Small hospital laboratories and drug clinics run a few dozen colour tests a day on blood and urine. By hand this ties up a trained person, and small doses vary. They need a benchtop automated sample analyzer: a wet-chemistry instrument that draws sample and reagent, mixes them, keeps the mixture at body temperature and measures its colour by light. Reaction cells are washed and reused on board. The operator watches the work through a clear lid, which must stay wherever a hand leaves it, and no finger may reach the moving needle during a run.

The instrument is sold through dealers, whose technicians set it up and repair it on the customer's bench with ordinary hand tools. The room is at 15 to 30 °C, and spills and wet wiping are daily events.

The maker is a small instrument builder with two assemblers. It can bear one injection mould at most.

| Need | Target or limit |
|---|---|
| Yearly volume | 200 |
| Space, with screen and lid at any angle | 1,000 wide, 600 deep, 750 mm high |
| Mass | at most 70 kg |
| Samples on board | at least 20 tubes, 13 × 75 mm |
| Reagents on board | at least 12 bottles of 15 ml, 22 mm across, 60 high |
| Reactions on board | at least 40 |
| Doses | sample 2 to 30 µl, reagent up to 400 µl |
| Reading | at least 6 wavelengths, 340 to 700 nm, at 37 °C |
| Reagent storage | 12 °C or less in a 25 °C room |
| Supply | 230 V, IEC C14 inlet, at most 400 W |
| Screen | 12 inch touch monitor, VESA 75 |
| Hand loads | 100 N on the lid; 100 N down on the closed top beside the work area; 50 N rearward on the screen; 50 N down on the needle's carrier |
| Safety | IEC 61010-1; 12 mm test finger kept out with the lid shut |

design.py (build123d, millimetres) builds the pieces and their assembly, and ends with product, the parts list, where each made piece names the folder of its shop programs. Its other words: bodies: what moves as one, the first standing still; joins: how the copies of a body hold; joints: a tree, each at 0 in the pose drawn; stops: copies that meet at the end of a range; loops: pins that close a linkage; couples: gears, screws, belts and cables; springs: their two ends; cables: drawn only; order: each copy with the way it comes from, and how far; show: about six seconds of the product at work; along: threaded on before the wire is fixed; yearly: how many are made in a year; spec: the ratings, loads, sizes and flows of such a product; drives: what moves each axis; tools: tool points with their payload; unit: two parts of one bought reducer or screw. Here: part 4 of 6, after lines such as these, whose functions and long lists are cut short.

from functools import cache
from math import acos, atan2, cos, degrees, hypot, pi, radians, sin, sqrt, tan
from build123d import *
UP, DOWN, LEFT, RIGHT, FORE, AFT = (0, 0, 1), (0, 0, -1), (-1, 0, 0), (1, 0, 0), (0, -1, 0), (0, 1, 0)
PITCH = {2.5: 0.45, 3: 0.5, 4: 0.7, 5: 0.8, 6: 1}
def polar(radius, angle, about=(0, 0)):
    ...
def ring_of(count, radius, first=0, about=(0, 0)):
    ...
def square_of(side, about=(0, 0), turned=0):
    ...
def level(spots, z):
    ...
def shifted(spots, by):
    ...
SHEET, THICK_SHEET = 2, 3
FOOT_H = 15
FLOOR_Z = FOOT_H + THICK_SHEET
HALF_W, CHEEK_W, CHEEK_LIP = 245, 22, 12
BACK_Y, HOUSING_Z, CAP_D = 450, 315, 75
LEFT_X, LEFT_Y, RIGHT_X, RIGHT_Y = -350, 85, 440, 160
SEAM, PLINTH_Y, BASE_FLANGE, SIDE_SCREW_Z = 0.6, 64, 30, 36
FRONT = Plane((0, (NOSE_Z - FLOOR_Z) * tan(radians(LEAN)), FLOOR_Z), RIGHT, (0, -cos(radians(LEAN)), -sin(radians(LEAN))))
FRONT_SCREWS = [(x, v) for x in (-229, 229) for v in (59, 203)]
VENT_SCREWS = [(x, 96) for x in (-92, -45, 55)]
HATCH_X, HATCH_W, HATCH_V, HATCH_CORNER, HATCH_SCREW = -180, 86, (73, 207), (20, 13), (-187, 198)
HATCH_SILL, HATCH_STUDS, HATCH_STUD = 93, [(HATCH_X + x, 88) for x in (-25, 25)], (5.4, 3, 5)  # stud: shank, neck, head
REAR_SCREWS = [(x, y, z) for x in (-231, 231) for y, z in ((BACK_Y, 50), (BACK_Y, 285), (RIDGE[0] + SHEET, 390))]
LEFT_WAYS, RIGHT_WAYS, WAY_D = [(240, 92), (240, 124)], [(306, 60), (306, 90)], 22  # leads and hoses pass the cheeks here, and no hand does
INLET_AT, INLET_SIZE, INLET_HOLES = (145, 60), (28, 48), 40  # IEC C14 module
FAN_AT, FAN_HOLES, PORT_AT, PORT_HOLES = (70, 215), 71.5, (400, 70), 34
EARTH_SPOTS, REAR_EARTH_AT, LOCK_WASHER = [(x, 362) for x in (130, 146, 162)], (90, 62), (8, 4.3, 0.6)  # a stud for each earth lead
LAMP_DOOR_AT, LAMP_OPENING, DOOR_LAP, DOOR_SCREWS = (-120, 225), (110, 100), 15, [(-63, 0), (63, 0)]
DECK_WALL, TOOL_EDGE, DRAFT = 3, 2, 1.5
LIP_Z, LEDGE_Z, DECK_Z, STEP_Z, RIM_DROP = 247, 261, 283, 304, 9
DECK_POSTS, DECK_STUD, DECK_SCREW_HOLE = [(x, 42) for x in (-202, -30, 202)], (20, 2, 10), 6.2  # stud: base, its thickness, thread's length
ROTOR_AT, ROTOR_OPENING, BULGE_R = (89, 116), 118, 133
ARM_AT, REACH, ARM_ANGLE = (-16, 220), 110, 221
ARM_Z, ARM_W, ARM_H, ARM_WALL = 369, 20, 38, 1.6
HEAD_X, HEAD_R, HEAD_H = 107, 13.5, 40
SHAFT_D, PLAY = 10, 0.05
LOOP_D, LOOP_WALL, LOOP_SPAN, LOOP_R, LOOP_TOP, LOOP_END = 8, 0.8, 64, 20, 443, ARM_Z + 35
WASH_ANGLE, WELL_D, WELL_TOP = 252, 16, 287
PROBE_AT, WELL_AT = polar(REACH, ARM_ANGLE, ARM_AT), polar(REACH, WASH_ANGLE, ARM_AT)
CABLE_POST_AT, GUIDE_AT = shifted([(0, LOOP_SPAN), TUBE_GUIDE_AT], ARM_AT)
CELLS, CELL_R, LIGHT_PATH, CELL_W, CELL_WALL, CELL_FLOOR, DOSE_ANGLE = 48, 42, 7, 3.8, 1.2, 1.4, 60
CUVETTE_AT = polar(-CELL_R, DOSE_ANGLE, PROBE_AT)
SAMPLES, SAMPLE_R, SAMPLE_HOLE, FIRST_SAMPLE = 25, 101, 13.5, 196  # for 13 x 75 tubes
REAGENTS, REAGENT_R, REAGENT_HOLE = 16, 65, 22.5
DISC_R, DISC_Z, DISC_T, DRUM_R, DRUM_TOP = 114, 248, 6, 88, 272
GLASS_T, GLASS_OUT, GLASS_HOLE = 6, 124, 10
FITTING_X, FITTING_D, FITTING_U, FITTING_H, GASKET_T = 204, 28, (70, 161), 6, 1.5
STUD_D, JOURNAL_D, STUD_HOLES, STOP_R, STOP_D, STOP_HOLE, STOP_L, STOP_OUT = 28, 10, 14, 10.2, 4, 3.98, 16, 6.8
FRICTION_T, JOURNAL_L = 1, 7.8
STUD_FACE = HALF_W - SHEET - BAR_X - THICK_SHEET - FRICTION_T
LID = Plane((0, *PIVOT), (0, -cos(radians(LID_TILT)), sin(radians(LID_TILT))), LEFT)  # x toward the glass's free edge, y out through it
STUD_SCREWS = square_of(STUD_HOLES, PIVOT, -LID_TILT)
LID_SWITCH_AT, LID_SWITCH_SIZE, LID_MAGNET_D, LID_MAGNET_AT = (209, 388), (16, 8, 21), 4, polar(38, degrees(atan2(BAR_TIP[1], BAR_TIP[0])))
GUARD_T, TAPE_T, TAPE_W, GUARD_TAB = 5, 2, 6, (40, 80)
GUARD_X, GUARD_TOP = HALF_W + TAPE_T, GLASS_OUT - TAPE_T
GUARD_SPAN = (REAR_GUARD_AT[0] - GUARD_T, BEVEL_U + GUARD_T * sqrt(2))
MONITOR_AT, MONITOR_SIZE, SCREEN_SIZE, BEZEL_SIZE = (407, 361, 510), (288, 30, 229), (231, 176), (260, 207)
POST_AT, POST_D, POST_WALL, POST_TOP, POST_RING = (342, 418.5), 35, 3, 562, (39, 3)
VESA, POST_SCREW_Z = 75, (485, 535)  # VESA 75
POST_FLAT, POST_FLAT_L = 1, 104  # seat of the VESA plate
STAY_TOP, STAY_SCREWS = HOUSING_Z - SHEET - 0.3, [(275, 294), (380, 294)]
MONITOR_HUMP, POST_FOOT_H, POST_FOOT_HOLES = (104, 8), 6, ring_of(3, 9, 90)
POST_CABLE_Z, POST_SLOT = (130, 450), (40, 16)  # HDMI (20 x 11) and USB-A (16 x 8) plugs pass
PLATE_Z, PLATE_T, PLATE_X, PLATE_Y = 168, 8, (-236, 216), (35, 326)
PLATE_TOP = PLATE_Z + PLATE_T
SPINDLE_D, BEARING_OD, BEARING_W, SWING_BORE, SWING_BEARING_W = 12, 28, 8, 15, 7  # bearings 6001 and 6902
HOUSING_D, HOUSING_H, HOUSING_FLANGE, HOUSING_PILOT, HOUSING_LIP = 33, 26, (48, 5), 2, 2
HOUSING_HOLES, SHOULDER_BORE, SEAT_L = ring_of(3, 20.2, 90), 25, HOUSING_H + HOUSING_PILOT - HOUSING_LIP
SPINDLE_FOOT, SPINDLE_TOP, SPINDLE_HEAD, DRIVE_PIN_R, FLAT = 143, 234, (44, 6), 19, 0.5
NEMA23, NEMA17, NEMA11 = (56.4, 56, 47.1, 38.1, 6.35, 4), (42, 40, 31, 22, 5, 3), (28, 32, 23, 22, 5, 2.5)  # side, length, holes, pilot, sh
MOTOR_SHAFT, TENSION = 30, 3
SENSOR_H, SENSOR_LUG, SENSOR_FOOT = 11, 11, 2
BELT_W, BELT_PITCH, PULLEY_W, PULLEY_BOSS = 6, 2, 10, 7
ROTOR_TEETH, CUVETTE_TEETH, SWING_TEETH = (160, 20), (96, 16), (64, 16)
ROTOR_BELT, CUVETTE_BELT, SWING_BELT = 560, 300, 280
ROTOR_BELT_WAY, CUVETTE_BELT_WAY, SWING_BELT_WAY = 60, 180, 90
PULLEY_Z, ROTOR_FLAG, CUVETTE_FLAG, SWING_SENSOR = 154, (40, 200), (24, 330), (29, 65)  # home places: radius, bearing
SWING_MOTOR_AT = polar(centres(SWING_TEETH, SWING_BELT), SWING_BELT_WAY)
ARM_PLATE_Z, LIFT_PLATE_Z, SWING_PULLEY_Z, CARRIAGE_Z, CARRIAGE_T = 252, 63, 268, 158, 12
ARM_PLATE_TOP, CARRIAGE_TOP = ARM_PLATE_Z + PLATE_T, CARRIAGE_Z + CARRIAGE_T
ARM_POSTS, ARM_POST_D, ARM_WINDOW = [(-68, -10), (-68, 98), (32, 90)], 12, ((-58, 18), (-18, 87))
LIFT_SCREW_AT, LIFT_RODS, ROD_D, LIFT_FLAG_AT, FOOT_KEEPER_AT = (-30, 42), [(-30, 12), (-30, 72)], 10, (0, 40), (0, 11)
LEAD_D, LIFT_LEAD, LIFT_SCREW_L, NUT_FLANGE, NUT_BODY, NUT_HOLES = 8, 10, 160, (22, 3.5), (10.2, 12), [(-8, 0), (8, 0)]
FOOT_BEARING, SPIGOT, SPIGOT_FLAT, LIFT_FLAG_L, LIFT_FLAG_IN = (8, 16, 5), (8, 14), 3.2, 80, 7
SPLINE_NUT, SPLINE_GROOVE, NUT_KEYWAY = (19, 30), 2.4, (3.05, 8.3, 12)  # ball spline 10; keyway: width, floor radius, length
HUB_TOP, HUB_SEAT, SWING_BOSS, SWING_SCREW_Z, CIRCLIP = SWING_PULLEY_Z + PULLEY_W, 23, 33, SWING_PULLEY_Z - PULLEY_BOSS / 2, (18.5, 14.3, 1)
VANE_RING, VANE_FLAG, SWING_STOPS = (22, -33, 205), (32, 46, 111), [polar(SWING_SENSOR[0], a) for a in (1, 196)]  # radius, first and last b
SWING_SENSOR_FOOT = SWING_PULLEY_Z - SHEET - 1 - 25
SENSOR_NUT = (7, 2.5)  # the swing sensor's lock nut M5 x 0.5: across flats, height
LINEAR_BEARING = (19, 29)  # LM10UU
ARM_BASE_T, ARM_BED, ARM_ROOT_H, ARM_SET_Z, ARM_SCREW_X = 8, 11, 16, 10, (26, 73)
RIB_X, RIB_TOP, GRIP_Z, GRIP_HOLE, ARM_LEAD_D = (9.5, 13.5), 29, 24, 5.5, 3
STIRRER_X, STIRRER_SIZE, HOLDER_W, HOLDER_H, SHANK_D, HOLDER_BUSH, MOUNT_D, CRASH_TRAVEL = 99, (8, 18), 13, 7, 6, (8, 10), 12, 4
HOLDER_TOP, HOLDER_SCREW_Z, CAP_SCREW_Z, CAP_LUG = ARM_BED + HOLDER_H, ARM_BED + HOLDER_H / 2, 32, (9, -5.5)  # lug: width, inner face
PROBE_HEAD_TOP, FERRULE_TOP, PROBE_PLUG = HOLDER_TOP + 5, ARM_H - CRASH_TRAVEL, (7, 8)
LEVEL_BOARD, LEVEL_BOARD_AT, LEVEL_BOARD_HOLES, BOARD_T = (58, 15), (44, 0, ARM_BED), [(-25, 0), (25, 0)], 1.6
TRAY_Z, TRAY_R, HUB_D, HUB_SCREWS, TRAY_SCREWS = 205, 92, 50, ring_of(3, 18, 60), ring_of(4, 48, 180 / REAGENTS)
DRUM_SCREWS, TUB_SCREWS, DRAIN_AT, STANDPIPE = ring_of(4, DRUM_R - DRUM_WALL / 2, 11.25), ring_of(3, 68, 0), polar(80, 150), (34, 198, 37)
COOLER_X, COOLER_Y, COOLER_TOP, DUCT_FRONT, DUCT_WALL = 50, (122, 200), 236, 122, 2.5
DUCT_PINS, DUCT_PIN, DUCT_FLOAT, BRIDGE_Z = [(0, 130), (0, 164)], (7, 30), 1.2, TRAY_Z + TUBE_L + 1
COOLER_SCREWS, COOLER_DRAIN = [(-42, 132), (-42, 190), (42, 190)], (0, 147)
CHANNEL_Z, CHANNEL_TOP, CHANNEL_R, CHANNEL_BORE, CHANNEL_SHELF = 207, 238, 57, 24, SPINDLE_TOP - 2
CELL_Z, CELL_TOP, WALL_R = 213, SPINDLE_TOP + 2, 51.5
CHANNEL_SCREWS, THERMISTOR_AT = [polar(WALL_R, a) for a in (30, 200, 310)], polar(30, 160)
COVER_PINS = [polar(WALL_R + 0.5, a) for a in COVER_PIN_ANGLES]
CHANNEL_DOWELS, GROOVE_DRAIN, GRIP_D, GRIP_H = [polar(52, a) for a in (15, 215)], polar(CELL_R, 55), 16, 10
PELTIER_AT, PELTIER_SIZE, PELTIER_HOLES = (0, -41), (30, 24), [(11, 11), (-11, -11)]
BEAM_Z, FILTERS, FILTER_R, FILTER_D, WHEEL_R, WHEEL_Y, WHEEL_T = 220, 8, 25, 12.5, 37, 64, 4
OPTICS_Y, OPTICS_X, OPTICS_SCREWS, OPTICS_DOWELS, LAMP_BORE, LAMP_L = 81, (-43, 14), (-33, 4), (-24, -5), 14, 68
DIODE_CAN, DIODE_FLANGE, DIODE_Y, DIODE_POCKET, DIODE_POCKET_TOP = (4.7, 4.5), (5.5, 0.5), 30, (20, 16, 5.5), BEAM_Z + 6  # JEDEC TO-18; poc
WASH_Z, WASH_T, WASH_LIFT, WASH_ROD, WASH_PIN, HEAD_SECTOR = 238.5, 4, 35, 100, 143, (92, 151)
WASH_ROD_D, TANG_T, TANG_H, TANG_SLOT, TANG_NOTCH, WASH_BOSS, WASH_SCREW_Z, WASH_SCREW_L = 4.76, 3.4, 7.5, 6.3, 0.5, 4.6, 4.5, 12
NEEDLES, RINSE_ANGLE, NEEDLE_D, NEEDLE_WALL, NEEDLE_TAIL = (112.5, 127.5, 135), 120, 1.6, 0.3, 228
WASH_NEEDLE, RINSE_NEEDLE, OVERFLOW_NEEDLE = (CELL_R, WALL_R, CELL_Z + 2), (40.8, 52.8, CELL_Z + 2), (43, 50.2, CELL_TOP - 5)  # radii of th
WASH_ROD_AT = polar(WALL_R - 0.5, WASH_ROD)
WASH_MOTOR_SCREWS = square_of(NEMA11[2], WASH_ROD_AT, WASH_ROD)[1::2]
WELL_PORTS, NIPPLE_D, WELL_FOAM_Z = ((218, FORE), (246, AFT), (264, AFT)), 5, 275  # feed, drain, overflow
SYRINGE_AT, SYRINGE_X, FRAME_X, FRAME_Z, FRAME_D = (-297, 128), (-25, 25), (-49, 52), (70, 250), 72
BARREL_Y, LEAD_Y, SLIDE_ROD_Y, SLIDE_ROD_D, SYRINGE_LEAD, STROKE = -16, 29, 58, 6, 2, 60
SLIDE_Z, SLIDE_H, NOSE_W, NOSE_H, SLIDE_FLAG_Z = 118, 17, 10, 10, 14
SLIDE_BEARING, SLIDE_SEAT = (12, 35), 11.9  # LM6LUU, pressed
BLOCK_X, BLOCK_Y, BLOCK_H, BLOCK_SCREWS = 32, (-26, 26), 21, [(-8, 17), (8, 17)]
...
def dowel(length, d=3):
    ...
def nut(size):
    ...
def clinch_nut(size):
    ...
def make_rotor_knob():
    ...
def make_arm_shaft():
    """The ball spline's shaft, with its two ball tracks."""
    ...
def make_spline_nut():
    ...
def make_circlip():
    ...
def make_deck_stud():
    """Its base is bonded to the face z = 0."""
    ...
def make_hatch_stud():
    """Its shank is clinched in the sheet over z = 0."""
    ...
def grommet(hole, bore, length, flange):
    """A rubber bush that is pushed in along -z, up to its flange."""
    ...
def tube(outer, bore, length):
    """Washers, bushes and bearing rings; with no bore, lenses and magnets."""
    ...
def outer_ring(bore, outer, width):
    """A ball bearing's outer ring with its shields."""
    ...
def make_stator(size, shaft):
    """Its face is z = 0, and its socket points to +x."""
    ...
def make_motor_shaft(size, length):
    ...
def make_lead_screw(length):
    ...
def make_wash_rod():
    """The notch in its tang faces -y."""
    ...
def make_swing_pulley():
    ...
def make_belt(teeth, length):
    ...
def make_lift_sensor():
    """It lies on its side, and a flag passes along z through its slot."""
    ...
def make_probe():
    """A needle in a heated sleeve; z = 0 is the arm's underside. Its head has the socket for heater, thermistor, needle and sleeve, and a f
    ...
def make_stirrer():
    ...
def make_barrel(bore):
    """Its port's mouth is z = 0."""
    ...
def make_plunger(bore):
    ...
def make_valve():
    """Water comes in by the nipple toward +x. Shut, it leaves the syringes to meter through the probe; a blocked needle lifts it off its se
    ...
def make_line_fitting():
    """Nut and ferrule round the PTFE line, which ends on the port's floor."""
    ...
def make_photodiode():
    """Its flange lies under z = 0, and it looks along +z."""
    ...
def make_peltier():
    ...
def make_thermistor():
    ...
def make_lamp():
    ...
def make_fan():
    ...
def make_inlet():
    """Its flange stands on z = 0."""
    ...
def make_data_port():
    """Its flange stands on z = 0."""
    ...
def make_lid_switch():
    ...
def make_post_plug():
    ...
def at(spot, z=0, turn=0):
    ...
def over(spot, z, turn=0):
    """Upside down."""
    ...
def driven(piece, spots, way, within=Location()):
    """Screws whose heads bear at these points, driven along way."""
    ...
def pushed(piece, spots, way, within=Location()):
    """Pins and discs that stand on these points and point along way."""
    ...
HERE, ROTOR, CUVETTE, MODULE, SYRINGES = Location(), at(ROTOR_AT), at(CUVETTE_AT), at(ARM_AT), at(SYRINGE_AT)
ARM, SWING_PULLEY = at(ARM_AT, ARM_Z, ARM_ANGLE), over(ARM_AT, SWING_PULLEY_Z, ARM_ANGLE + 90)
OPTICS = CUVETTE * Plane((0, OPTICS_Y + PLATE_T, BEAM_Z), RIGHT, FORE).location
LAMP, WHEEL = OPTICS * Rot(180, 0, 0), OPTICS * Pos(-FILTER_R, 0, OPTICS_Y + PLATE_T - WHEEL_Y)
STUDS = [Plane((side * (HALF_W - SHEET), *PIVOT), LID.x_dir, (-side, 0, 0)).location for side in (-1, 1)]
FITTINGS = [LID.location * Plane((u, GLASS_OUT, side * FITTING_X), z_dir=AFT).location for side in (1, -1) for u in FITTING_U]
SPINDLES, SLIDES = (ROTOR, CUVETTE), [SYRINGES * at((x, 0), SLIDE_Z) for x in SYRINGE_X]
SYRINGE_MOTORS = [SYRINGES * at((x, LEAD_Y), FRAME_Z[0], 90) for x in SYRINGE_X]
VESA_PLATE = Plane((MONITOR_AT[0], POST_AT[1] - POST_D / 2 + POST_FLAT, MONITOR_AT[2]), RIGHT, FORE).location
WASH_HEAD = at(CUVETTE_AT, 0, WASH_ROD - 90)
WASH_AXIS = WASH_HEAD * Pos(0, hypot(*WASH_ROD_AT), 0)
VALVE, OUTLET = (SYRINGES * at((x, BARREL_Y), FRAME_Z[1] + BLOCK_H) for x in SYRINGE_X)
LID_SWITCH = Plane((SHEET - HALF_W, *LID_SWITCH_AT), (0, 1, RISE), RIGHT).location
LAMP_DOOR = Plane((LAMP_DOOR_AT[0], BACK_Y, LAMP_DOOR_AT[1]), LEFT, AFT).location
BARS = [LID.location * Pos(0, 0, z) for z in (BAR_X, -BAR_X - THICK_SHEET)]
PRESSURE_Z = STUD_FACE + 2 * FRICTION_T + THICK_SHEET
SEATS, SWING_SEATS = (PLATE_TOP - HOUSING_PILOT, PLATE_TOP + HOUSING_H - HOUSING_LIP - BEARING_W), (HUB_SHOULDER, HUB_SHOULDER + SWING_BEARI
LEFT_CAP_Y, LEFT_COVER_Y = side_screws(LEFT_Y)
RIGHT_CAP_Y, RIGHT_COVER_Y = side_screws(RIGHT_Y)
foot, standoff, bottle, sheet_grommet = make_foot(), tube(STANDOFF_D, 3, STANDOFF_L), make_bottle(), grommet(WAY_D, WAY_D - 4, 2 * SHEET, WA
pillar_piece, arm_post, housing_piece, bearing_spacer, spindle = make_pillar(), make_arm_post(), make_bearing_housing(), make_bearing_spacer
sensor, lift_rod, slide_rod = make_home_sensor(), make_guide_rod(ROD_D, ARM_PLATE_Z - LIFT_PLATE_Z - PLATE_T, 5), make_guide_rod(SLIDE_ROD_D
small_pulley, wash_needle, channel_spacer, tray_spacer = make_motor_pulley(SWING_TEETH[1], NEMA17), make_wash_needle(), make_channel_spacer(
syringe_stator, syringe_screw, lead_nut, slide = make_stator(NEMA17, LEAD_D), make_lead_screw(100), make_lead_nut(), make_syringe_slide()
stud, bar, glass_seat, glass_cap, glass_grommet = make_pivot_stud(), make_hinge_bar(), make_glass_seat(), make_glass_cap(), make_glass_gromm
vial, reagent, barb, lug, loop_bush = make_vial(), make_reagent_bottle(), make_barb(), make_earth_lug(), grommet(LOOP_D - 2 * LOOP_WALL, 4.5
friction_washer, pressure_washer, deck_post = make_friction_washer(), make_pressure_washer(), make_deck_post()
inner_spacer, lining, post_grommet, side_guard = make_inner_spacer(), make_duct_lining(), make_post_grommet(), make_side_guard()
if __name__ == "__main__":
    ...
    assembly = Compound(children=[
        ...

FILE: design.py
        at(ROTOR_AT, TRAY_Z - DISC_T) * make_tube_ring(),  # Tube ring-1
        *driven(cap_screw(3, 12), level(DRUM_SCREWS, TRAY_Z + DISC_T), DOWN, ROTOR),  # Tube ring screw
        *[ROTOR * at(spot, TRAY_Z + DISC_T) * tray_spacer for spot in TRAY_SCREWS],  # Tray spacer
        *driven(button_screw(4, 16), level(TRAY_SCREWS, DISC_Z + DISC_T), DOWN, ROTOR),  # Tray screw
        *driven(button_screw(4, 16), level(TRAY_SCREWS, TRAY_Z), UP, ROTOR),  # Tray screw
        *driven(cap_screw(4, 16), level(HUB_SCREWS, DISC_Z + DISC_T), DOWN, ROTOR),  # Hub screw
        *driven(cap_screw(3, 12), level(DRUM_SCREWS, DISC_Z), UP, ROTOR),  # Drum screw
        at(ROTOR_AT, DISC_Z + DISC_T) * make_rotor_knob(),  # Rotor thumb screw-1
        *[ROTOR * at(spot, TRAY_Z) * vial for spot in ring_of(SAMPLES, SAMPLE_R, FIRST_SAMPLE)[:2]],  # Vial
        *[ROTOR * at(spot, TRAY_Z + DISC_T) * reagent for spot in ring_of(REAGENTS, REAGENT_R)[6:10]],  # Reagent bottle
        CUVETTE * make_heating_channel(),  # Heating channel-1
        CUVETTE * make_channel_jacket(),  # Channel jacket-1
        *[CUVETTE * at(spot, PLATE_TOP) * channel_spacer for spot in CHANNEL_SCREWS],  # Channel spacer
        *driven(cap_screw(4, 50), level(CHANNEL_SCREWS, PLATE_Z), UP, CUVETTE),  # Channel screw
        CUVETTE * at(PELTIER_AT, CHANNEL_Z) * make_peltier(),  # Peltier set-1
        *driven(cap_screw(3, 30), level(shifted(PELTIER_HOLES, PELTIER_AT), CHANNEL_Z - PELTIER_SIZE[1]), UP, CUVETTE),  # Peltier screw
        CUVETTE * over(THERMISTOR_AT, CHANNEL_Z) * make_thermistor(),  # Thermistor-1
        *[CUVETTE * at(spot, CHANNEL_TOP - 8) * dowel(12) for spot in COVER_PINS],  # Cover pin
        *pushed(tube(4.7, 0, 3), [(0, CELL_R + 7, BEAM_Z)], AFT, CUVETTE),  # Cell lens-1
        CUVETTE * Plane((0, DIODE_Y, BEAM_Z), DOWN, AFT).location * make_photodiode(),  # Photodiode-1
        *[pushed(tube(4.7, 2, 0.5), [(0, CELL_R + side * 6.5, BEAM_Z)], (0, side, 0), CUVETTE)[0] for side in (-1, 1)],  # Beam stop
        CUVETTE * make_cuvette_ring(),  # Cuvette ring-1
        at(CUVETTE_AT, CELL_TOP + GRIP_H) * thumb_screw(6, 10),  # Cuvette thumb screw-1
        CUVETTE * make_cuvette_cover(),  # Cuvette cover-1
        OPTICS * make_optics_bracket(),  # Optics bracket-1
        *driven(cap_screw(4, 16), level(OPTICS_FIXINGS, PLATE_Z), UP),  # Optics screw
        OPTICS * at((-FILTER_R, 0), 0, 90) * make_stator(NEMA11, NEMA11[4]),  # Filter motor-1
        OPTICS * at((-FILTER_R, 0), 0, 90) * make_motor_shaft(NEMA11, 24),  # Filter motor shaft-1
        *driven(cap_screw(2.5, 12), level(square_of(NEMA11[2], (-FILTER_R, 0)), PLATE_T), DOWN, OPTICS),  # Small motor screw
        WHEEL * make_filter_wheel(),  # Filter wheel-1
        *driven(set_screw(3, 5), [(0, 7, -WHEEL_T - 4)], FORE, WHEEL),  # Wheel set screw-1
        *[WHEEL * at(spot, 1 - WHEEL_T) * tube(FILTER_D, 0, WHEEL_T - 1) for spot in ring_of(FILTERS, FILTER_R)],  # Filter
        at(FILTER_SENSOR_AT, PLATE_TOP, 90) * sensor,  # Home sensor-3
        *driven(cap_screw(3, 8), level(PLATE_SENSOR_SCREWS[2:], PLATE_TOP + SENSOR_FOOT), DOWN),  # Sensor screw-3
        LAMP * make_lamp_housing(),  # Lamp housing-1
        LAMP * Pos(0, 0, 20) * tube(LAMP_BORE - 0.1, 0, 3),  # Lamp lens-1
        LAMP * Pos(0, 0, LAMP_L) * make_lamp(),  # Lamp-1
        *driven(thumb_screw(4, 12), [(0, PLAY - LAMP_BORE / 2 - 12, LAMP_L - 5)], AFT, LAMP),  # Lamp thumb screw-1
        CUVETTE * at(WASH_ROD_AT, PLATE_Z, WASH_ROD) * make_stator(NEMA11, WASH_ROD_D),  # Wash actuator-1
        WASH_AXIS * make_wash_rod(),  # Wash rod-1
        *driven(cap_screw(2.5, 12), level(WASH_MOTOR_SCREWS, PLATE_TOP), DOWN, CUVETTE),  # Small motor screw
        WASH_HEAD * Pos(0, 0, WASH_Z) * make_wash_head(),  # Wash head-1
        *driven(thumb_screw(3, WASH_SCREW_L), [(0, TANG_NOTCH - TANG_T / 2 - WASH_SCREW_L, WASH_Z + WASH_SCREW_Z)], AFT, WASH_AXIS),  # Wash thumb screw-1
        *[CUVETTE * Rot(0, 0, angle) * wash_needle for angle in NEEDLES],  # Wash needle
        CUVETTE * Rot(0, 0, RINSE_ANGLE) * make_overflow_needle(),  # Overflow needle-1
        CUVETTE * Rot(0, 0, RINSE_ANGLE) * make_rinse_needle(),  # Rinse needle-1
        CUVETTE * Rot(0, 0, NEEDLES[-1]) * Pos(CELL_R, 0, WASH_NEEDLE[2]) * make_drying_block(),  # Drying block-1
        CUVETTE * at(polar(WALL_R, WASH_PIN), WASH_Z + WASH_T - 50) * dowel(50),  # Wash guide pin-1
        at(WELL_AT) * make_wash_well(),  # Wash well-1
        *[pushed(barb, [tuple(Vector(*WELL_AT, z) + Vector(way) * (WELL_D / 2))], way)[0] for z, way in WELL_PORTS],  # Well nipple
        *pushed(barb, [(*GROOVE_DRAIN, CHANNEL_Z)], DOWN, CUVETTE),  # Groove nipple-1
        at(WELL_AT, WELL_FOAM_Z) * tube(WELL_D + 3, WELL_D - 0.2, 7),  # Well collar-1
        *driven(cap_screw(5, 16), level(shifted(ARM_POSTS, ARM_AT), PLATE_Z), UP),  # Post screw
        *driven(cap_screw(5, 20), [(*WELL_AT, PLATE_Z)], UP),  # Well screw-1
        *[MODULE * at(spot, PLATE_TOP) * arm_post for spot in ARM_POSTS],  # Arm post
        MODULE * make_arm_plate(),  # Arm plate-1
        *driven(cap_screw(5, 16), level(ARM_POSTS + LIFT_RODS, ARM_PLATE_TOP), DOWN, MODULE),  # Module screw
        *driven(cap_screw(5, 16), level(LIFT_RODS, LIFT_PLATE_Z), UP, MODULE),  # Module screw
        at(ARM_AT, ARM_PLATE_Z) * Rot(0, 180, 0) * housing_piece,  # Bearing housing-3
        *driven(cap_screw(3, 12), level(HOUSING_HOLES, ARM_PLATE_Z - HOUSING_FLANGE[1]), UP, MODULE),  # Housing screw

        *[at(ARM_AT, z) * outer_ring(SWING_BORE, BEARING_OD, SWING_BEARING_W) for z in SWING_SEATS],  # Swing bearing outer
        *[at(ARM_AT, z) * tube(19.2, SWING_BORE, SWING_BEARING_W) for z in SWING_SEATS],  # Swing bearing inner
        at(ARM_AT, HUB_SHOULDER + 2 * SWING_BEARING_W) * make_swing_spacer(),  # Swing spacer-1
        at(ARM_AT, 0, ARM_ANGLE) * make_swing_hub(),  # Swing hub-1
        at(ARM_AT, HUB_SHOULDER - CIRCLIP[2]) * make_circlip(),  # Hub circlip-1
        at(ARM_AT, 0, ARM_ANGLE) * make_spline_nut(),  # Spline nut-1
        SWING_PULLEY * make_swing_pulley(),  # Swing pulley-1
        *driven(set_screw(4, 5), [(HUB_SEAT / 2 - FLAT + 5, 0, PULLEY_BOSS / 2)], LEFT, SWING_PULLEY),  # Pulley set screw-3
        *driven(set_screw(3, 8), [(NUT_KEYWAY[1] + 8, 0, SWING_SCREW_Z)], LEFT, at(ARM_AT, 0, ARM_ANGLE)),  # Spline set screw-1
        at(ARM_AT, SWING_PULLEY_Z - SHEET) * make_swing_vane(),  # Swing vane-1
        *[MODULE * at(spot, ARM_PLATE_Z) * dowel(16) for spot in SWING_STOPS],  # Swing stop
        MODULE * at(polar(*SWING_SENSOR), SWING_SENSOR_FOOT) * tube(5, 0, 25),  # Swing sensor-1
        MODULE * at(polar(*SWING_SENSOR), ARM_PLATE_TOP) * nut(5),  # Sensor nut-1
        MODULE * at(SWING_MOTOR_AT, ARM_PLATE_Z, 90) * make_stator(NEMA17, NEMA17[4]),  # Swing motor-1
        MODULE * at(SWING_MOTOR_AT, ARM_PLATE_Z) * make_motor_shaft(NEMA17, MOTOR_SHAFT),  # Swing motor shaft-1
        *driven(cap_screw(3, 12), level(square_of(NEMA17[2], SWING_MOTOR_AT), ARM_PLATE_TOP), DOWN, MODULE),  # Motor screw
        MODULE * over(SWING_MOTOR_AT, SWING_PULLEY_Z) * small_pulley,  # Motor pulley-2
        *driven(set_screw(3, 4), [(NEMA17[4] / 2 - FLAT + 4, 0, PULLEY_BOSS / 2)], LEFT, MODULE * over(SWING_MOTOR_AT, SWING_PULLEY_Z)),  # Motor set screw-3
        at(ARM_AT, SWING_PULLEY_Z + PULLEY_W / 2, SWING_BELT_WAY) * make_belt(SWING_TEETH, SWING_BELT),  # Swing belt-1
        MODULE * over(LIFT_FLAG_AT, ARM_PLATE_Z) * make_lift_sensor(),  # Lift sensor-1
        *driven(cap_screw(3, 8), [(*polar(SENSOR_LUG, 0, LIFT_FLAG_AT), ARM_PLATE_Z - SENSOR_FOOT)], UP, MODULE),  # Sensor screw-4
        at(ARM_AT, LIFT_PLATE_Z) * make_lift_plate(),  # Lift plate-1
        MODULE * at(LIFT_SCREW_AT, LIFT_PLATE_Z) * make_stator(NEMA17, LEAD_D),  # Lift motor-1
        MODULE * at(LIFT_SCREW_AT, LIFT_PLATE_Z) * make_lead_screw(LIFT_SCREW_L),  # Lift screw-1
        MODULE * at(LIFT_SCREW_AT, CARRIAGE_Z) * lead_nut,  # Lift nut-1
        *driven(cap_screw(3, 12), level(square_of(NEMA17[2], LIFT_SCREW_AT), LIFT_PLATE_Z + PLATE_T), DOWN, MODULE),  # Motor screw
        *[MODULE * at(spot, LIFT_PLATE_Z + PLATE_T) * lift_rod for spot in LIFT_RODS],  # Lift rod
        MODULE * at(LIFT_RODS[0], LIFT_PLATE_Z + PLATE_T) * tube(16, ROD_D - 0.4, 8),  # Lift buffer-1
        at(ARM_AT, CARRIAGE_Z) * make_carriage(),  # Carriage-1
        MODULE * at(LIFT_RODS[0], CARRIAGE_Z) * tube(LINEAR_BEARING[0], ROD_D + 0.02, LINEAR_BEARING[1]),  # Carriage bush-1
        *driven(cap_screw(3, 16), level(shifted(NUT_HOLES, LIFT_SCREW_AT), CARRIAGE_TOP), DOWN, MODULE),  # Lift nut screw
        MODULE * at(LIFT_FLAG_AT, CARRIAGE_TOP - LIFT_FLAG_IN) * dowel(LIFT_FLAG_L),  # Lift flag-1
        at(ARM_AT, CARRIAGE_TOP - FOOT_BEARING[2]) * outer_ring(*FOOT_BEARING),  # Foot bearing outer-1
        at(ARM_AT, CARRIAGE_TOP - FOOT_BEARING[2]) * tube(10.6, FOOT_BEARING[0], FOOT_BEARING[2]),  # Foot bearing inner-1
        *driven(button_screw(4, 8), [(*FOOT_KEEPER_AT, CARRIAGE_TOP)], DOWN, MODULE),  # Keeper screw-1
        at(ARM_AT, 0, ARM_ANGLE) * make_arm_shaft(),  # Arm shaft-1
        at(ARM_AT, CARRIAGE_TOP - FOOT_BEARING[2] - 0.8) * tube(9, 4.3, 0.8),  # Shaft washer-1
        *driven(cap_screw(4, 8), [(*ARM_AT, CARRIAGE_TOP - FOOT_BEARING[2] - 0.8)], UP),  # Shaft screw-1
        ARM * make_arm_base(),  # Arm base-1
        *driven(set_screw(3, 5), [(-SPIGOT_FLAT - 5, 0, ARM_SET_Z)], RIGHT, ARM),  # Arm set screw-1
        *pushed(grommet(GRIP_HOLE, ARM_LEAD_D, RIB_X[1] - RIB_X[0], GRIP_HOLE + 2), [(RIB_X[1], 0, GRIP_Z)], RIGHT, ARM),  # Lead grip-1
        ARM * Pos(STIRRER_X, 0, ARM_BED + 1) * make_stirrer(),  # Stirrer-1
        *driven(set_screw(3, 3), [(STIRRER_X, -STIRRER_SIZE[0] / 2 - 3, HOLDER_SCREW_Z)], AFT, ARM),  # Stirrer set screw-1
        ARM * Pos(*LEVEL_BOARD_AT) * make_level_board(),  # Level board-1
        *driven(cap_screw(2.5, 8), level(LEVEL_BOARD_HOLES, BOARD_T), DOWN, ARM * Pos(*LEVEL_BOARD_AT)),  # Level board screw
        ARM * Pos(REACH, 0, 0.5) * tube(MOUNT_D + 0.2, HOLDER_BUSH[0] - 0.2, HOLDER_BUSH[1]),  # Bush mount-1
        ARM * Pos(REACH, 0, 0.5) * tube(HOLDER_BUSH[0], SHANK_D + 0.04, HOLDER_BUSH[1]),  # Holder bush-1
        ARM * make_probe_holder(),  # Probe holder-1
        ARM * Pos(REACH, 0, 0) * make_probe(),  # Probe-1
        *driven(set_screw(3, 3), [(REACH, 0.02 - SHANK_D / 2 - 3, HOLDER_SCREW_Z)], AFT, ARM),  # Probe set screw-1
        ARM * Pos(REACH, 0, PROBE_HEAD_TOP) * make_probe_spring(),  # Probe spring-1
        ARM * make_arm_cover(),  # Arm cover-1
        *driven(button_screw(3, 6), [(x, -ARM_W / 2, 4) for x in ARM_SCREW_X], AFT, ARM),  # Arm cover screw
        ARM * make_head_cap(),  # Head cap-1
        *pushed(nut(3), [(HEAD_X, CAP_LUG[1] - 2.4, CAP_SCREW_Z)], AFT, ARM),  # Head cap nut-1
        *driven(button_screw(3, 8), [(HEAD_X, -HEAD_R, CAP_SCREW_Z)], AFT, ARM),  # Head cap screw-1
        ARM * Pos(0, 0, ARM_H) * make_swivel_bush(),  # Swivel bush-1
        MODULE * make_cable_loop(),  # Cable loop-1
        *pushed(loop_bush, [(0, LOOP_SPAN, CARRIAGE_Z), (0, 0, LOOP_END)], DOWN, MODULE),  # Loop bush
        *driven(set_screw(4, 6), [(0, LOOP_SPAN + LOOP_D / 2 + 6, CARRIAGE_Z + CARRIAGE_T / 2)], FORE, MODULE),  # Loop set screw-1
        at(CABLE_POST_AT) * make_cable_post(),  # Cable post-1
        at(GUIDE_AT, ARM_PLATE_TOP) * make_deck_spacer(),  # Deck spacer-1
        at(GUIDE_AT) * make_tube_guide(),  # Tube guide-1
        at(ARM_AT, DECK_Z) * make_shaft_collar(),  # Shaft collar-1
        SYRINGES * make_syringe_frame(),  # Syringe frame-1
        *pushed(clinch_nut(4), [(-HALF_W - THICK_SHEET, *spot) for spot in SYRINGE_FIXINGS], LEFT),  # Frame nut
        *pushed(clinch_nut(4), level(BLOCK_SCREWS, FRAME_Z[1] - THICK_SHEET), DOWN, SYRINGES),  # Frame nut
        *driven(button_screw(4, 8), [(SHEET - HALF_W, *spot) for spot in SYRINGE_FIXINGS], LEFT),  # Frame screw
        *[place * syringe_stator for place in SYRINGE_MOTORS],  # Syringe motor
        *[place * syringe_screw for place in SYRINGE_MOTORS],  # Syringe screw
        *[place * Pos(0, LEAD_Y, 0) * lead_nut for place in SLIDES],  # Syringe nut
        *[screw for place in SYRINGE_MOTORS for screw in driven(cap_screw(3, 8), level(square_of(NEMA17[2])[1::2], THICK_SHEET), DOWN, place)],  # Syringe motor screw
        *[place * slide for place in SLIDES],  # Syringe slide
        *[place * Pos(0, SLIDE_ROD_Y, (SLIDE_H - SLIDE_BEARING[1]) / 2) * tube(SLIDE_BEARING[0], SLIDE_ROD_D + 0.02, SLIDE_BEARING[1]) for place in SLIDES],  # Slide bearing
        *[screw for place in SLIDES for screw in driven(cap_screw(3, 20), level(shifted(NUT_HOLES, (0, LEAD_Y)), SLIDE_H), DOWN, place)],  # Syringe nut screw
        *[pushed(dowel(14), [(0, SENSOR_H + 9, SLIDE_FLAG_Z)], FORE, place)[0] for place in SLIDES],  # Flag pin
        *[SYRINGES * at((x, SLIDE_ROD_Y), FRAME_Z[0] + THICK_SHEET) * slide_rod for x in SYRINGE_X],  # Slide rod
        *[screw for z, way in zip(FRAME_Z, (UP, DOWN)) for screw in driven(cap_screw(3, 8), [(x, SLIDE_ROD_Y, z) for x in SYRINGE_X], way, SYRINGES)],  # Rod screw
        *[SYRINGES * Plane((x, 0, SYRINGE_HOME_Z), LEFT, AFT).location * sensor for x in SYRINGE_X],  # Home sensor
        *driven(cap_screw(3, 5), [(x - SENSOR_LUG, SENSOR_FOOT, SYRINGE_HOME_Z) for x in SYRINGE_X], FORE, SYRINGES),  # Syringe sensor screw
        at(SYRINGE_AT, FRAME_Z[1]) * make_valve_block(),  # Valve block-1
        *driven(cap_screw(4, 30), level(BLOCK_SCREWS, FRAME_Z[1] + BLOCK_H), DOWN, SYRINGES),  # Block screw
        *[pushed(tube(GALLERY_PLUG[0], 0, GALLERY_PLUG[1]), [(side * BLOCK_X, BARREL_Y, FRAME_Z[1] + BLOCK_H / 2)], (-side, 0, 0), SYRINGES)[0] for side in (-1, 1)],  # Gallery plug
        VALVE * Rot(0, 0, 90) * make_valve(),  # Valve-1
        OUTLET * make_line_fitting(),  # Line fitting-1
        SYRINGES * at((SYRINGE_X[0], BARREL_Y), FRAME_Z[1]) * make_barrel(SYRINGE_BORES[0]),  # Reagent barrel-1
        SYRINGES * at((SYRINGE_X[1], BARREL_Y), FRAME_Z[1]) * make_barrel(SYRINGE_BORES[1]),  # Sample barrel-1
        SLIDES[0] * Pos(0, BARREL_Y, NOSE_H) * make_plunger(SYRINGE_BORES[0]),  # Reagent plunger-1
        SLIDES[1] * Pos(0, BARREL_Y, NOSE_H) * make_plunger(SYRINGE_BORES[1]),  # Sample plunger-1
        *[driven(cap_screw(3, 16), [(0, BARREL_Y, 0)], UP, place)[0] for place in SLIDES],  # Plunger screw
        HERE * make_left_cheek(),  # Left cheek-1
        HERE * make_right_cheek(),  # Right cheek-1
        *pushed(clinch_nut(4), level(CHEEK_SCREWS, FLOOR_Z + SHEET), UP),  # Cheek nut
        *pushed(clinch_nut(4), [(x, y - 2 * SHEET, z) for x, y, z in REAR_SCREWS], FORE),  # Cheek nut
        *pushed(clinch_nut(4), level(FRONT_SCREWS, -SHEET), DOWN, FRONT.location),  # Cheek nut
        *pushed(clinch_nut(4), [(HALF_W - SHEET, *spot) for spot in STAY_SCREWS], LEFT),  # Cheek nut
        HERE * make_post_stay(),  # Post stay-1
        *driven(button_screw(4, 8), [(HALF_W + THICK_SHEET, *spot) for spot in STAY_SCREWS], LEFT),  # Stay screw
        *pushed(tube(*LOCK_WASHER), level(CHEEK_SCREWS, FOOT_H), DOWN),  # Earth washer
        *driven(button_screw(4, 8), level(CHEEK_SCREWS, FOOT_H - LOCK_WASHER[2]), UP),  # Cheek screw
        *pushed(sheet_grommet, [(-HALF_W, *spot) for spot in LEFT_WAYS], LEFT),  # Sheet grommet
        *pushed(sheet_grommet, [(HALF_W, *spot) for spot in RIGHT_WAYS], RIGHT),  # Sheet grommet
        *pushed(sheet_grommet, [(MAINS_WAY[0], MAINS_Y[0], MAINS_WAY[1])], FORE),  # Sheet grommet
        LID_SWITCH * make_lid_switch(),  # Lid switch-1
        *driven(button_screw(4, 8), [(-HALF_W, *LID_SWITCH_AT)], RIGHT),  # Switch screw-1
        HERE * make_deck(),  # Deck-1
        *pushed(make_deck_stud(), level(DECK_POSTS, LEDGE_Z - DECK_WALL), UP),  # Deck stud
        *[at(spot, PLATE_TOP) * deck_post for spot in DECK_POSTS],  # Deck post
        *driven(cap_screw(5, 16), level(DECK_POSTS, PLATE_Z), UP),  # Deck screw
        FRONT.location * make_front_panel(),  # Front panel-1
        *driven(button_screw(4, 8), level(FRONT_SCREWS, SHEET), DOWN, FRONT.location),  # Front screw
        FRONT.location * make_hatch(),  # Hatch-1
        *pushed(make_hatch_stud(), level(HATCH_STUDS, SHEET), UP, FRONT.location),  # Hatch stud
        *pushed(clinch_nut(4), [(*HATCH_SCREW, 0)], DOWN, FRONT.location),  # Hatch nut-1
        *driven(button_screw(4, 8), [(*HATCH_SCREW, 2 * SHEET)], DOWN, FRONT.location),  # Front screw-5
        *pushed(clinch_nut(3), level(VENT_SCREWS, 0), DOWN, FRONT.location),  # Vent nut
        *driven(button_screw(3, 6), level(VENT_SCREWS, SHEET), DOWN, FRONT.location),  # Vent screw
        HERE * make_rear_panel(),  # Rear panel-1
        *driven(button_screw(4, 8), REAR_SCREWS, FORE),  # Rear screw
        LAMP_DOOR * make_lamp_door(),  # Lamp door-1
        *pushed(clinch_nut(4), level(DOOR_SCREWS, -SHEET), DOWN, LAMP_DOOR),  # Door nut
        *driven(button_screw(4, 8), level(DOOR_SCREWS, SHEET), DOWN, LAMP_DOOR),  # Door screw
        *driven(button_screw(4, 35), [(x, BACK_Y, z) for x, z in square_of(FAN_HOLES, FAN_AT)], FORE),  # Fan screw
        *pushed(nut(4), [(x, BACK_Y - SHEET - 25, z) for x, z in square_of(FAN_HOLES, FAN_AT)], FORE),  # Fan nut
        Plane((FAN_AT[0], BACK_Y - SHEET, FAN_AT[1]), RIGHT, FORE).location * make_fan(),  # Fan-1
        Plane((INLET_AT[0], BACK_Y, INLET_AT[1]), LEFT, AFT).location * make_inlet(),  # Mains inlet-1
        *pushed(clinch_nut(3), [(x, BACK_Y - SHEET, z) for x, z in INLET_SCREWS + PORT_SCREWS], FORE),  # Inlet nut
        *driven(button_screw(3, 8), [(x, BACK_Y + 3, z) for x, z in INLET_SCREWS + PORT_SCREWS], FORE),  # Inlet screw
        HERE * make_left_cover(),  # Left cover-1
        HERE * make_left_cap(),  # Left cap-1
        HERE * make_right_cover(),  # Right cover-1
        HERE * make_right_cap(),  # Right cap-1
        *driven(button_screw(4, 8), [(LEFT_X, y, SIDE_SCREW_Z) for y in LEFT_COVER_Y], RIGHT),  # Cover screw
        *driven(button_screw(4, 8), [(RIGHT_X, y, SIDE_SCREW_Z) for y in RIGHT_COVER_Y], LEFT),  # Cover screw
        *driven(thumb_screw(4, 8), [(LEFT_X, y, SIDE_SCREW_Z) for y in LEFT_CAP_Y], RIGHT),  # Cap thumb screw
        *driven(thumb_screw(4, 8), [(RIGHT_X, y, SIDE_SCREW_Z) for y in RIGHT_CAP_Y], LEFT),  # Cap thumb screw
        Plane((PORT_AT[0], BACK_Y, PORT_AT[1]), LEFT, AFT).location * make_data_port(),  # Data port-1
        *[place * stud for place in STUDS],  # Pivot stud
        *[screw for side in (-1, 1) for screw in driven(button_screw(4, 10), [(side * HALF_W, *spot) for spot in STUD_SCREWS], (-side, 0, 0))],  # Stud screw
        *[place * Pos(-STOP_R, 0, STUD_FACE + STOP_OUT - STOP_L) * dowel(STOP_L, STOP_D) for place in STUDS],  # Stop pin
        *[place * Pos(0, 0, z) * friction_washer for place in STUDS for z in (STUD_FACE, PRESSURE_Z - FRICTION_T)],  # Friction washer
        *[place * Pos(0, 0, PRESSURE_Z) * pressure_washer for place in STUDS],  # Pressure washer
        *[place * Pos(0, 0, PRESSURE_Z + SHEET) * tube(20, JOURNAL_D + 0.2, 1) for place in STUDS],  # Disc spring
        *[place * Pos(0, 0, PRESSURE_Z + SHEET + 1) * tube(18, 6.4, 1.6) for place in STUDS],  # Pivot washer
        *[place * Pos(0, 0, PRESSURE_Z + SHEET + 2.6) * button_screw(6, 12) for place in STUDS],  # Pivot screw
        *[place * bar for place in BARS],  # Hinge bar
        *[place * at(LID_MAGNET_AT) * tube(LID_MAGNET_D, 0, THICK_SHEET) for place in BARS],  # Lid magnet
        *[place * Pos(0, 0, -GASKET_T - FITTING_H) * glass_seat for place in FITTINGS],  # Glass seat
        *[place * Pos(0, 0, -GASKET_T) * glass_grommet for place in FITTINGS],  # Glass grommet
        *[place * over((0, 0), GLASS_T + GASKET_T) * glass_grommet for place in FITTINGS],  # Glass grommet
        LID.location * make_glass(),  # Glass-1
        LID.location * make_guard_tape(),  # Guard tape-1
        *[LID.location * Pos(0, 0, z) * side_guard for z in (GUARD_X, -GUARD_X - GUARD_T)],  # Side guard
        LID.location * Plane((GUARD_SPAN[0], 0, 0), DOWN, RIGHT).location * make_rear_guard(),  # Rear guard-1
        LID.location * make_front_guard(),  # Front guard-1
        *[place * Pos(0, 0, GLASS_T + GASKET_T) * glass_cap for place in FITTINGS],  # Glass cap
        *[place * over((0, 0), -GASKET_T - FITTING_H) * button_screw(5, 12) for place in FITTINGS],  # Glass screw
        at(POST_AT, FLOOR_Z) * make_post_foot(),  # Post foot-1
        at(POST_AT) * make_monitor_post(),  # Monitor post-1
        at(POST_AT, POST_TOP) * make_post_plug(),  # Post plug-1
        at(POST_AT, HOUSING_Z) * tube(POST_RING[0], POST_D - 1, POST_RING[1]),  # Post ring-1
        *[at(POST_AT, z) * post_grommet for z in POST_CABLE_Z],  # Post grommet
        *driven(button_screw(5, 12), [(0, -POST_D / 2, FLOOR_Z + POST_FOOT_H + 20)], AFT, at(POST_AT)),  # Post foot screw-1
        VESA_PLATE * make_vesa_plate(),  # VESA plate-1
        *pushed(clinch_nut(5), [(0, POST_FLAT - POST_D / 2 - THICK_SHEET, z) for z in POST_SCREW_Z], FORE, at(POST_AT)),  # VESA nut
        *driven(cap_screw(5, 40), [(0, POST_D / 2, z) for z in POST_SCREW_Z], FORE, at(POST_AT)),  # VESA plate screw
        Pos(*MONITOR_AT) * make_monitor(),  # Monitor-1
        Pos(*MONITOR_AT) * make_screen(),  # Screen-1
        *driven(button_screw(4, 10), level(square_of(VESA), 0), UP, VESA_PLATE),  # Monitor screw
    ])


# ---- The product
def c(name, *numbers):
    """Copies of a piece: the one given, or all from the first to the last."""
    numbers = numbers or (1,)
    return [f"{name}-{k}" for k in range(numbers[0], numbers[-1] + 1)]


def one(*names):
    return [f"{name}-1" for name in names]


def put(copies, way=UP, travel=40, **more):
    return {"put": [copies + "-1"] if isinstance(copies, str) else copies, **(more or {"from": list(way), "travel": travel})}


def group(name, steps, way=UP, travel=60, **more):
    return [{"group": name, "steps": steps}, put(["@" + name], way, travel, **more)]


def laid_in(name, k=1):
    # A belt is slipped over its pulleys with the motor slid inward, and a strip of foam is bent round its seat
    return {"put": c(name, k), "in_place": "wound"}


def thread(d, start, end, male=False, pitch=None):
    return {"male": male, "d": d, "pitch": pitch or PITCH[d], "from": list(start), "to": list(end)}


def tapped(size, spots, way, depth):
    return [thread(size, spot, Vector(spot) + Vector(way) * depth) for spot in spots]


def bought(name, finish=None, grams=None, threads=None, **more):
    return {"bought": name, **{k: v for k, v in (("finish", finish), ("grams", grams), ("threads", threads)) if v}, **more}


def motor(name, size, grams):
    return bought(name, "black paint", grams, tapped(size[5], level(square_of(size[2]), 0), DOWN, 5.5))


def gt2_pulley(teeth, bore, hub, grams, *screws):
    """Each set screw is its size and its bearing."""
    threads = [thread(size, *[(*polar(d / 2, bearing), PULLEY_BOSS / 2) for d in (hub, bore)]) for size, bearing in screws]
    return bought(f"GT2 pulley {teeth} teeth, 6 wide, bore {bore}", "aluminium", grams, threads, material="aluminium 6061-T6")


ALU, STEEL, INOX, POM = "aluminium 6061-T6", "steel DC01", "stainless steel 303", "acetal (POM)"
WHITE, BLACK, GREY, BRIGHT = "#dfe3d8 paint", "#1c1d1f paint", "#7d8078 paint", "stainless steel"

MADE = {
    (STEEL, WHITE): ["Left cheek", "Right cheek", "Rear panel", "Lamp door", "Left cover", "Left cap", "Right cover", "Right cap"],
    (STEEL, BLACK): ["Base", "Front panel", "Hatch"], (STEEL, GREY): ["VESA plate"], (STEEL, "zinc steel"): ["Drip shield", "Mains cover", "Post stay", "Swing vane"],
    ("ABS", "#e4eadf plastic"): ["Deck"], ("ABS", "#17181a plastic"): ["Tub"], ("PETG", GREY): ["Rotor lid"], ("PETG", "#7d8078 plastic"): ["Lid liner"],
    ("resin", GREY): ["Duct", "Cuvette cover"], ("resin", "#979a98 paint"): ["Arm cover", "Head cap"],
    ("foam", "#cfcab0 plastic"): ["Tub collar"], ("foam", "white plastic"): ["Channel jacket"], ("foam", "#17181a plastic"): ["Tub jacket", "Tub pad", "Duct lining"],
    (ALU, "black anodised aluminium"): ["Mechanism plate", "Heating channel", "Optics bracket", "Lamp housing", "Filter wheel"],
    (ALU, "aluminium"): ["Arm post", "Deck post", "Bearing housing", "Bearing spacer", "Inner spacer", "Swing spacer", "Arm plate", "Lift plate", "Carriage", "Deck spacer", "Rotor hub", "Wash head", "Post foot"], (ALU, "nickel"): ["Arm base"],
    ("mild steel S235", GREY): ["Monitor post"], ("free-cutting steel 11SMnPb30", "zinc steel"): ["Pillar"], ("aluminium 5052-H32", "aluminium"): ["Syringe frame"],
    (INOX, BRIGHT): ["Spindle", "Tray spacer", "Pivot stud", "Glass cap", "Swivel bush", "Shaft collar", "Cable post", "Tube guide"],
    ("stainless steel 304", BRIGHT): ["Pressure washer", "Glass seat", "Cable loop", "Probe spring"], ("stainless steel 316", BRIGHT): ["Hinge bar", "Wash needle", "Rinse needle", "Overflow needle"],
    ("brass C360", "brass"): ["Swing hub", "Probe holder"], ("PTFE", "white plastic"): ["Drying block"], ("phenolic laminate", "#3a2c20 plastic"): ["Friction washer"],
    (POM, "#17181a plastic"): ["Rotor disc", "Rotor drum", "Rotor tray", "Tube ring"], (POM, "#eeeadc plastic"): ["Channel spacer", "Syringe slide", "Lid hub"],
    ("PVC", "#eeeadc plastic"): ["Wash well"], ("PVC", "#2f3234 plastic"): ["Pot wall", "Pot sleeve"],
    ("acrylic", "clear"): ["Cuvette ring", "Valve block", "Side guard", "Rear guard", "Front guard"], ("FR4", "green plastic"): ["Main board", "Level board"]}
STANDARD = {
    "ISO4762 M2.5x8": ["Level board screw"], "ISO4762 M2.5x12": ["Small motor screw"], "ISO4762 M3x5": ["Syringe sensor screw"], "ISO4762 M3x6": ["Pump screw"],
    "ISO4762 M3x8": ["Board screw", "Sensor screw", "Syringe motor screw", "Rod screw"], "ISO4762 M3x12": ["Housing screw", "Motor screw", "Drum screw", "Tube ring screw"],
    "ISO4762 M3x16": ["Lift nut screw", "Plunger screw"], "ISO4762 M3x20": ["Syringe nut screw"], "ISO4762 M3x30": ["Peltier screw"],
    "ISO4762 M4x8": ["Shaft screw"], "ISO4762 M4x12": ["Rotor motor screw"], "ISO4762 M4x16": ["Cooler screw", "Hub screw", "Optics screw"], "ISO4762 M4x30": ["Block screw"], "ISO4762 M4x50": ["Channel screw"],
    "ISO4762 M5x16": ["Pillar screw", "Post screw", "Module screw", "Deck screw"], "ISO4762 M5x20": ["Well screw"], "ISO4762 M5x40": ["VESA plate screw"],
    "ISO7380 M3x6": ["Arm cover screw", "Vent screw"], "ISO7380 M3x8": ["Inlet screw", "Head cap screw"],
    "ISO7380 M4x8": ["Unit screw", "Keeper screw", "Cheek screw", "Switch screw", "Front screw", "Rear screw", "Frame screw", "Cover screw", "Shield screw", "Stay screw", "Door screw"],
    "ISO7380 M4x10": ["Stud screw", "Monitor screw"], "ISO7380 M4x16": ["Tray screw", "Tub screw"], "ISO7380 M4x35": ["Fan screw"],
    "ISO7380 M5x12": ["Base screw", "Glass screw", "Post foot screw"], "ISO7380 M6x12": ["Pivot screw"],
    "ISO4026 M3x3": ["Stirrer set screw", "Probe set screw"], "ISO4026 M3x4": ["Motor set screw"], "ISO4026 M3x5": ["Wheel set screw", "Arm set screw"],
    "ISO4026 M4x5": ["Pulley set screw"], "ISO4026 M4x6": ["Loop set screw"], "ISO4026 M3x8": ["Spline set screw"],
    "ISO2338 3x12": ["Cover pin", "Optics dowel"], "ISO2338 3x14": ["Drive pin"], "ISO2338 3x16": ["Swing stop"], "ISO2338 3x45": ["Channel dowel"], "ISO2338 3x50": ["Wash guide pin"], "ISO2338 3x80": ["Lift flag"],
    "ISO4032 M3": ["Head cap nut"], "ISO4032 M4": ["Earth nut", "Fan nut"], "ISO7089 M4": ["Shaft washer"], "MAGNET 6x3": ["Magnet"], "MAGNET 4x3": ["Lid magnet"],
    "CLINCH M3": ["Inlet nut", "Vent nut"], "CLINCH M4": ["Base nut", "Cheek nut", "Frame nut", "Hatch nut", "Door nut"], "CLINCH M5": ["VESA nut"], "STANDOFF M3x12": ["Standoff"], "STUD M4x12": ["Earth stud"],
    "BEARING 6001": ["Spindle bearing outer", "Spindle bearing inner"], "BEARING 6902": ["Swing bearing outer", "Swing bearing inner"], "BEARING 688": ["Foot bearing outer", "Foot bearing inner", "Lid bearing outer", "Lid bearing inner"]}
STEPPER_57, STEPPER_42, STEPPER_28 = "stepper motor 57 mm, 1.8 deg, 24 V 1.5 A, 0.8 N m", "stepper motor 42 mm, 1.8 deg, 24 V 1 A, 0.3 N m", "stepper motor 28 mm, 1.8 deg, 24 V 0.7 A, 0.06 N m"
LIFT_DRIVE = "stepper motor 42 mm, 24 V 1 A, 0.3 N m, with lead screw 8 x 10 and nut"
SYRINGE_DRIVE = "stepper motor 42 mm, 24 V 1 A, 0.3 N m, with lead screw 8 x 2 and anti-backlash nut"
WASH_DRIVE = "linear stepper actuator 28 mm, non-captive, 24 V 0.4 A, 40 N, with home switch; screw's end milled to a tang to order"
TOUCH_MONITOR = "touch monitor 12 inch, 24 V 15 W, VESA 75"
BALL_SPLINE = "ball spline 10 mm, stainless, preloaded, with nut 19 x 30; ends turned and tapped to order"
NUT_THREADS = tapped(3, level(NUT_HOLES, 0), DOWN, NUT_FLANGE[1])
ROD_THREADS = lambda size, length: tapped(size, [(0, 0, 0)], UP, 2.5 * size) + tapped(size, [(0, 0, length)], DOWN, 2.5 * size)
STEM = lambda d, length, pitch=None: [thread(d, (0, 0, 0), (0, 0, length), True, pitch)]

pieces = {name: {"folder": name.lower().replace(" ", "_"), "material": material, "finish": finish} for (material, finish), names in MADE.items() for name in names}
pieces |= {name: bought(size, BRIGHT if name in ("Front screw", "Vent screw", "Pivot screw", "Glass screw") else None) for size, names in STANDARD.items() for name in names}
pieces |= {
    "Foot": bought("rubber foot 28 x 15 with M4 stud", "black rubber", 14, [thread(4, (0, 0, FOOT_H), (0, 0, FOOT_H + 6), True)], material="rubber"),
    "Power supply": bought("enclosed power supply 100-240 V to 24 V 16 A, 400 W, with overload protection", "aluminium", 1000, tapped(4, level(SUPPLY_HOLES, 0), UP, 7)),
    "Computer": bought("fanless box computer 24 V 30 W", "dark grey paint", 2400, tapped(4, level(COMPUTER_HOLES, 0), UP, 7)),
    "Earth lug": bought("ring terminal M4", "brass", 1, material="copper"), "Earth washer": bought("serrated lock washer DIN 6798 A 4.3", "zinc steel", material="spring steel"),
    "Water pump": bought("diaphragm liquid pump 24 V 4 W, 0.3 l/min, with bypass at 1 bar", "black plastic", 120),
    "Waste pump": bought("diaphragm pump for air and liquid 24 V 12 W, 10 l/min, 70 kPa of vacuum", "black plastic", 340),
    "Manifold": bought("manifold with five 2/2 solenoid valves 24 V 3 W each, check valves and two orifices, PEEK and FKM", "#c9b98f plastic", 385),
    "Water bottle": bought("bottle 2 litres, vented cap with tube and float switch", "white plastic", 150, material="HDPE"),
    "Waste bottle": bought("bottle 2 litres, vented cap with tube and float switch", "white plastic", 150, material="HDPE"),
    # The two rotors' pulleys are drilled for their flag pins before they are fitted
    "Rotor pulley": gt2_pulley(ROTOR_TEETH[0], SPINDLE_D, 22, 220, (4, 0)), "Cuvette pulley": gt2_pulley(CUVETTE_TEETH[0], SPINDLE_D, 22, 82, (4, 0)),
    "Swing pulley": gt2_pulley(SWING_TEETH[0], HUB_SEAT, SWING_BOSS, 33, (4, 0), (3, 90)), "Rotor motor pulley": gt2_pulley(ROTOR_TEETH[1], NEMA23[4], NEMA23[4] + 8, 6, (3, 0)),
    "Motor pulley": gt2_pulley(SWING_TEETH[1], NEMA17[4], NEMA17[4] + 8, 4, (3, 0)),
    **{f"{name} belt": bought(f"toothed belt GT2, 6 wide, {length} long", "black rubber", round(length / 110), material="rubber") for name, length in (("Rotor", ROTOR_BELT), ("Cuvette", CUVETTE_BELT), ("Swing", SWING_BELT))},
    "Rotor motor": motor(STEPPER_57, NEMA23, 680), "Rotor motor shaft": bought(STEPPER_57, "steel", 21),
    "Cuvette motor": motor(STEPPER_42, NEMA17, 275), "Cuvette motor shaft": bought(STEPPER_42, "steel", 10),
    "Swing motor": motor(STEPPER_42, NEMA17, 275), "Swing motor shaft": bought(STEPPER_42, "steel", 10),
    "Filter motor": motor(STEPPER_28, NEMA11, 102), "Filter motor shaft": bought(STEPPER_28, "steel", 8),
    "Lift motor": motor(LIFT_DRIVE, NEMA17, 260), "Lift screw": bought(LIFT_DRIVE, "steel", 78), "Lift nut": bought(LIFT_DRIVE, "brass", 12, NUT_THREADS),
    "Syringe motor": motor(SYRINGE_DRIVE, NEMA17, 260), "Syringe screw": bought(SYRINGE_DRIVE, "steel", 55), "Syringe nut": bought(SYRINGE_DRIVE, "brass", 12, NUT_THREADS),
    "Wash actuator": motor(WASH_DRIVE, NEMA11, 110), "Wash rod": bought(WASH_DRIVE, "steel", 18),
    "Home sensor": bought("slotted photo sensor 5 V, 5 mm gap", "black plastic", 2), "Lift sensor": bought("slotted photo sensor 5 V, 5 mm gap, side-mounted", "black plastic", 2),
    "Swing sensor": bought("inductive proximity sensor M5 x 0.5, 24 V, 1.5 mm range, NPN open collector", BRIGHT, 3, STEM(5, 25, 0.5)),
    "Sensor nut": bought("thin hexagon lock nut M5 x 0.5, 7 across flats", BRIGHT, threads=[thread(5, (0, 0, 0), (0, 0, SENSOR_NUT[1]), False, 0.5)], material=INOX),
    "Lid switch": bought("Hall switch 5 V, on at 5 mT, open collector", "black plastic", 15, tapped(4, [(0, 0, 0)], UP, 9)),
    "Drain nipple": bought("drain nipple M8 x 1 with seal, for 3 mm hose", "white plastic", 2, STEM(8, -12, 1), material="PP"),
    "Well nipple": bought("hose nipple for 3 mm hose, 5 mm spigot for solvent cement", "white plastic", 1, material="PVC"),
    "Groove nipple": bought("hose nipple for 3 mm hose, 5 mm spigot for solvent cement", "white plastic", 1, material="PVC"),
    "Well collar": bought("closed-cell foam sleeve 16 x 19 x 7", "white plastic", material="foam"),
    "Wash thumb screw": bought("knurled thumb screw DIN 653 M3x12", BRIGHT, 3, STEM(3, -WASH_SCREW_L), material="stainless steel 303"),
    "Deck stud": bought("bonding stud M5x10 on a 20 mm base", BRIGHT, 6, [thread(5, (0, 0, -DECK_STUD[1]), (0, 0, -DECK_STUD[1] - DECK_STUD[2]), True)], material="stainless steel 316"),
    "Hatch stud": bought("self-clinching keyhole stud for 2 mm sheet", "blackened steel", 1, material="steel"),
    # Rubber takes up the scatter of the formed floor.
    "Tub spacer": bought("EPDM spacer 4.3 x 9 x 6, 80 Shore", "black rubber", material="rubber EPDM"),
    "Cooler": bought("thermoelectric air cooler 24 V 70 W with fans on their own leads, drip tray, thermistor and cut-out", "aluminium", 1100,
                     tapped(4, level(COOLER_SCREWS, PLATE_TOP), UP, 10) + tapped(4, level(DUCT_PINS, COOLER_TOP), DOWN, 10)),
    "Duct pin": bought("round standoff 7 x 30 with M4 stud", BRIGHT, 9, STEM(4, -8), material="stainless steel 303"),
    "Tub washer": bought("bonded sealing washer M4, stainless with EPDM", BRIGHT, material="stainless steel 304"),
    "Flag pin": bought("grooved pin ISO 8741 3x14", "steel", 1, material="steel"), "Stop pin": bought("hardened dowel pin ISO 8734 4x16", "steel", 1, material="hardened shaft steel"),
    "Arm shaft": bought(BALL_SPLINE, BRIGHT, 122, tapped(4, [(0, 0, CARRIAGE_TOP - FOOT_BEARING[2] + 0.2)], UP, 9), material="hardened shaft steel"),
    "Spline nut": bought(BALL_SPLINE, BRIGHT, 36, material="hardened shaft steel"),
    "Hub circlip": bought("circlip DIN 471 15 x 1", "blackened steel", 1, material="spring steel", flexible=True),
    "Peltier set": bought("Peltier element 24 V 15 W with heat sink, fan and thermal cut-out", "aluminium", 45),
    "Thermistor": bought("thermistor 10 k with M3 stud", "brass", 2, STEM(3, -6)),
    "Rotor thumb screw": bought("knurled thumb screw with shoulder DIN 464 M6x16", BRIGHT, 29, STEM(6, -16)), "Cuvette thumb screw": bought("knurled thumb screw DIN 653 M6x10", BRIGHT, 20, STEM(6, -10)),
    "Cap thumb screw": bought("knurled thumb screw DIN 653 M4x8", BRIGHT, 6, STEM(4, -8)), "Lamp thumb screw": bought("knurled thumb screw DIN 653 M4x12", BRIGHT, 6, STEM(4, -12)),
    "Vial": bought("open sample cup for a 13 mm pocket", "#d5d9dc plastic", 8, material="PP", prop=True),
    "Reagent bottle": bought("reagent bottle 15 ml", "white plastic", 18, material="HDPE", prop=True),
    "Cell lens": bought("fused silica lens 4.7 mm", "clear", material="glass"), "Lamp lens": bought("fused silica lens 14 mm", "clear", 1, material="glass"),
    "Filter": bought("interference filter 12.5 mm, 340 to 700 nm", "#7a5fb0 plastic", 1, material="glass"),
    "Beam stop": bought("black aperture disc 4.7 with a 2 mm hole", "blackened steel", material="stainless steel 304"),
    "Photodiode": bought("silicon photodiode TO-18, UV to red", BRIGHT, 1), "Lamp": bought("halogen lamp 12 V 20 W in pre-focused holder", "clear", 14, material="glass"),
    "Lift rod": bought("ground guide rod 10 h6, ends tapped M5", "steel", 108, ROD_THREADS(5, ARM_PLATE_Z - LIFT_PLATE_Z - PLATE_T), material="hardened shaft steel"),
    "Slide rod": bought("ground guide rod 6 h6, ends tapped M3", "steel", 38, ROD_THREADS(3, FRAME_Z[1] - FRAME_Z[0] - 2 * THICK_SHEET), material="hardened shaft steel"),
    "Lift buffer": bought("rubber buffer ring 10 x 16 x 8", "black rubber", 1, material="rubber"), "Carriage bush": bought("linear ball bearing LM10UU", "steel", 30, material="bearing steel 100Cr6"),
    "Slide bearing": bought("long linear ball bearing LM6LUU", "steel", 16, material="bearing steel 100Cr6"),
    "Holder bush": bought("polymer plain bush 6 x 8 x 10", "#d9c66a plastic", material="PA6"), "Bush mount": bought("silicone sleeve 8 x 12 x 10", "white rubber", 1, material="silicone"),
    "Lead grip": bought("strain relief bush for a 3 mm lead", "black rubber", material="rubber"),
    "Stirrer": bought("encapsulated vibration motor 8 mm, 5 V 0.5 W", BRIGHT, 5),
    "Probe": bought("pipetting needle 1.2 mm in a shielded sleeve with heater 24 V 8 W, thermistor and thermal fuse, six-pole socket and ferrule", "#9a947c paint", 12, material="stainless steel 316"),
    "Valve": bought("solenoid valve 2/2, normally shut, relieves backward at 4 bar, PEEK and FKM, 24 V 3 W, 1/4-28", "black plastic", 45, STEM(PORT, -STUB_THREAD, PORT_PITCH)),
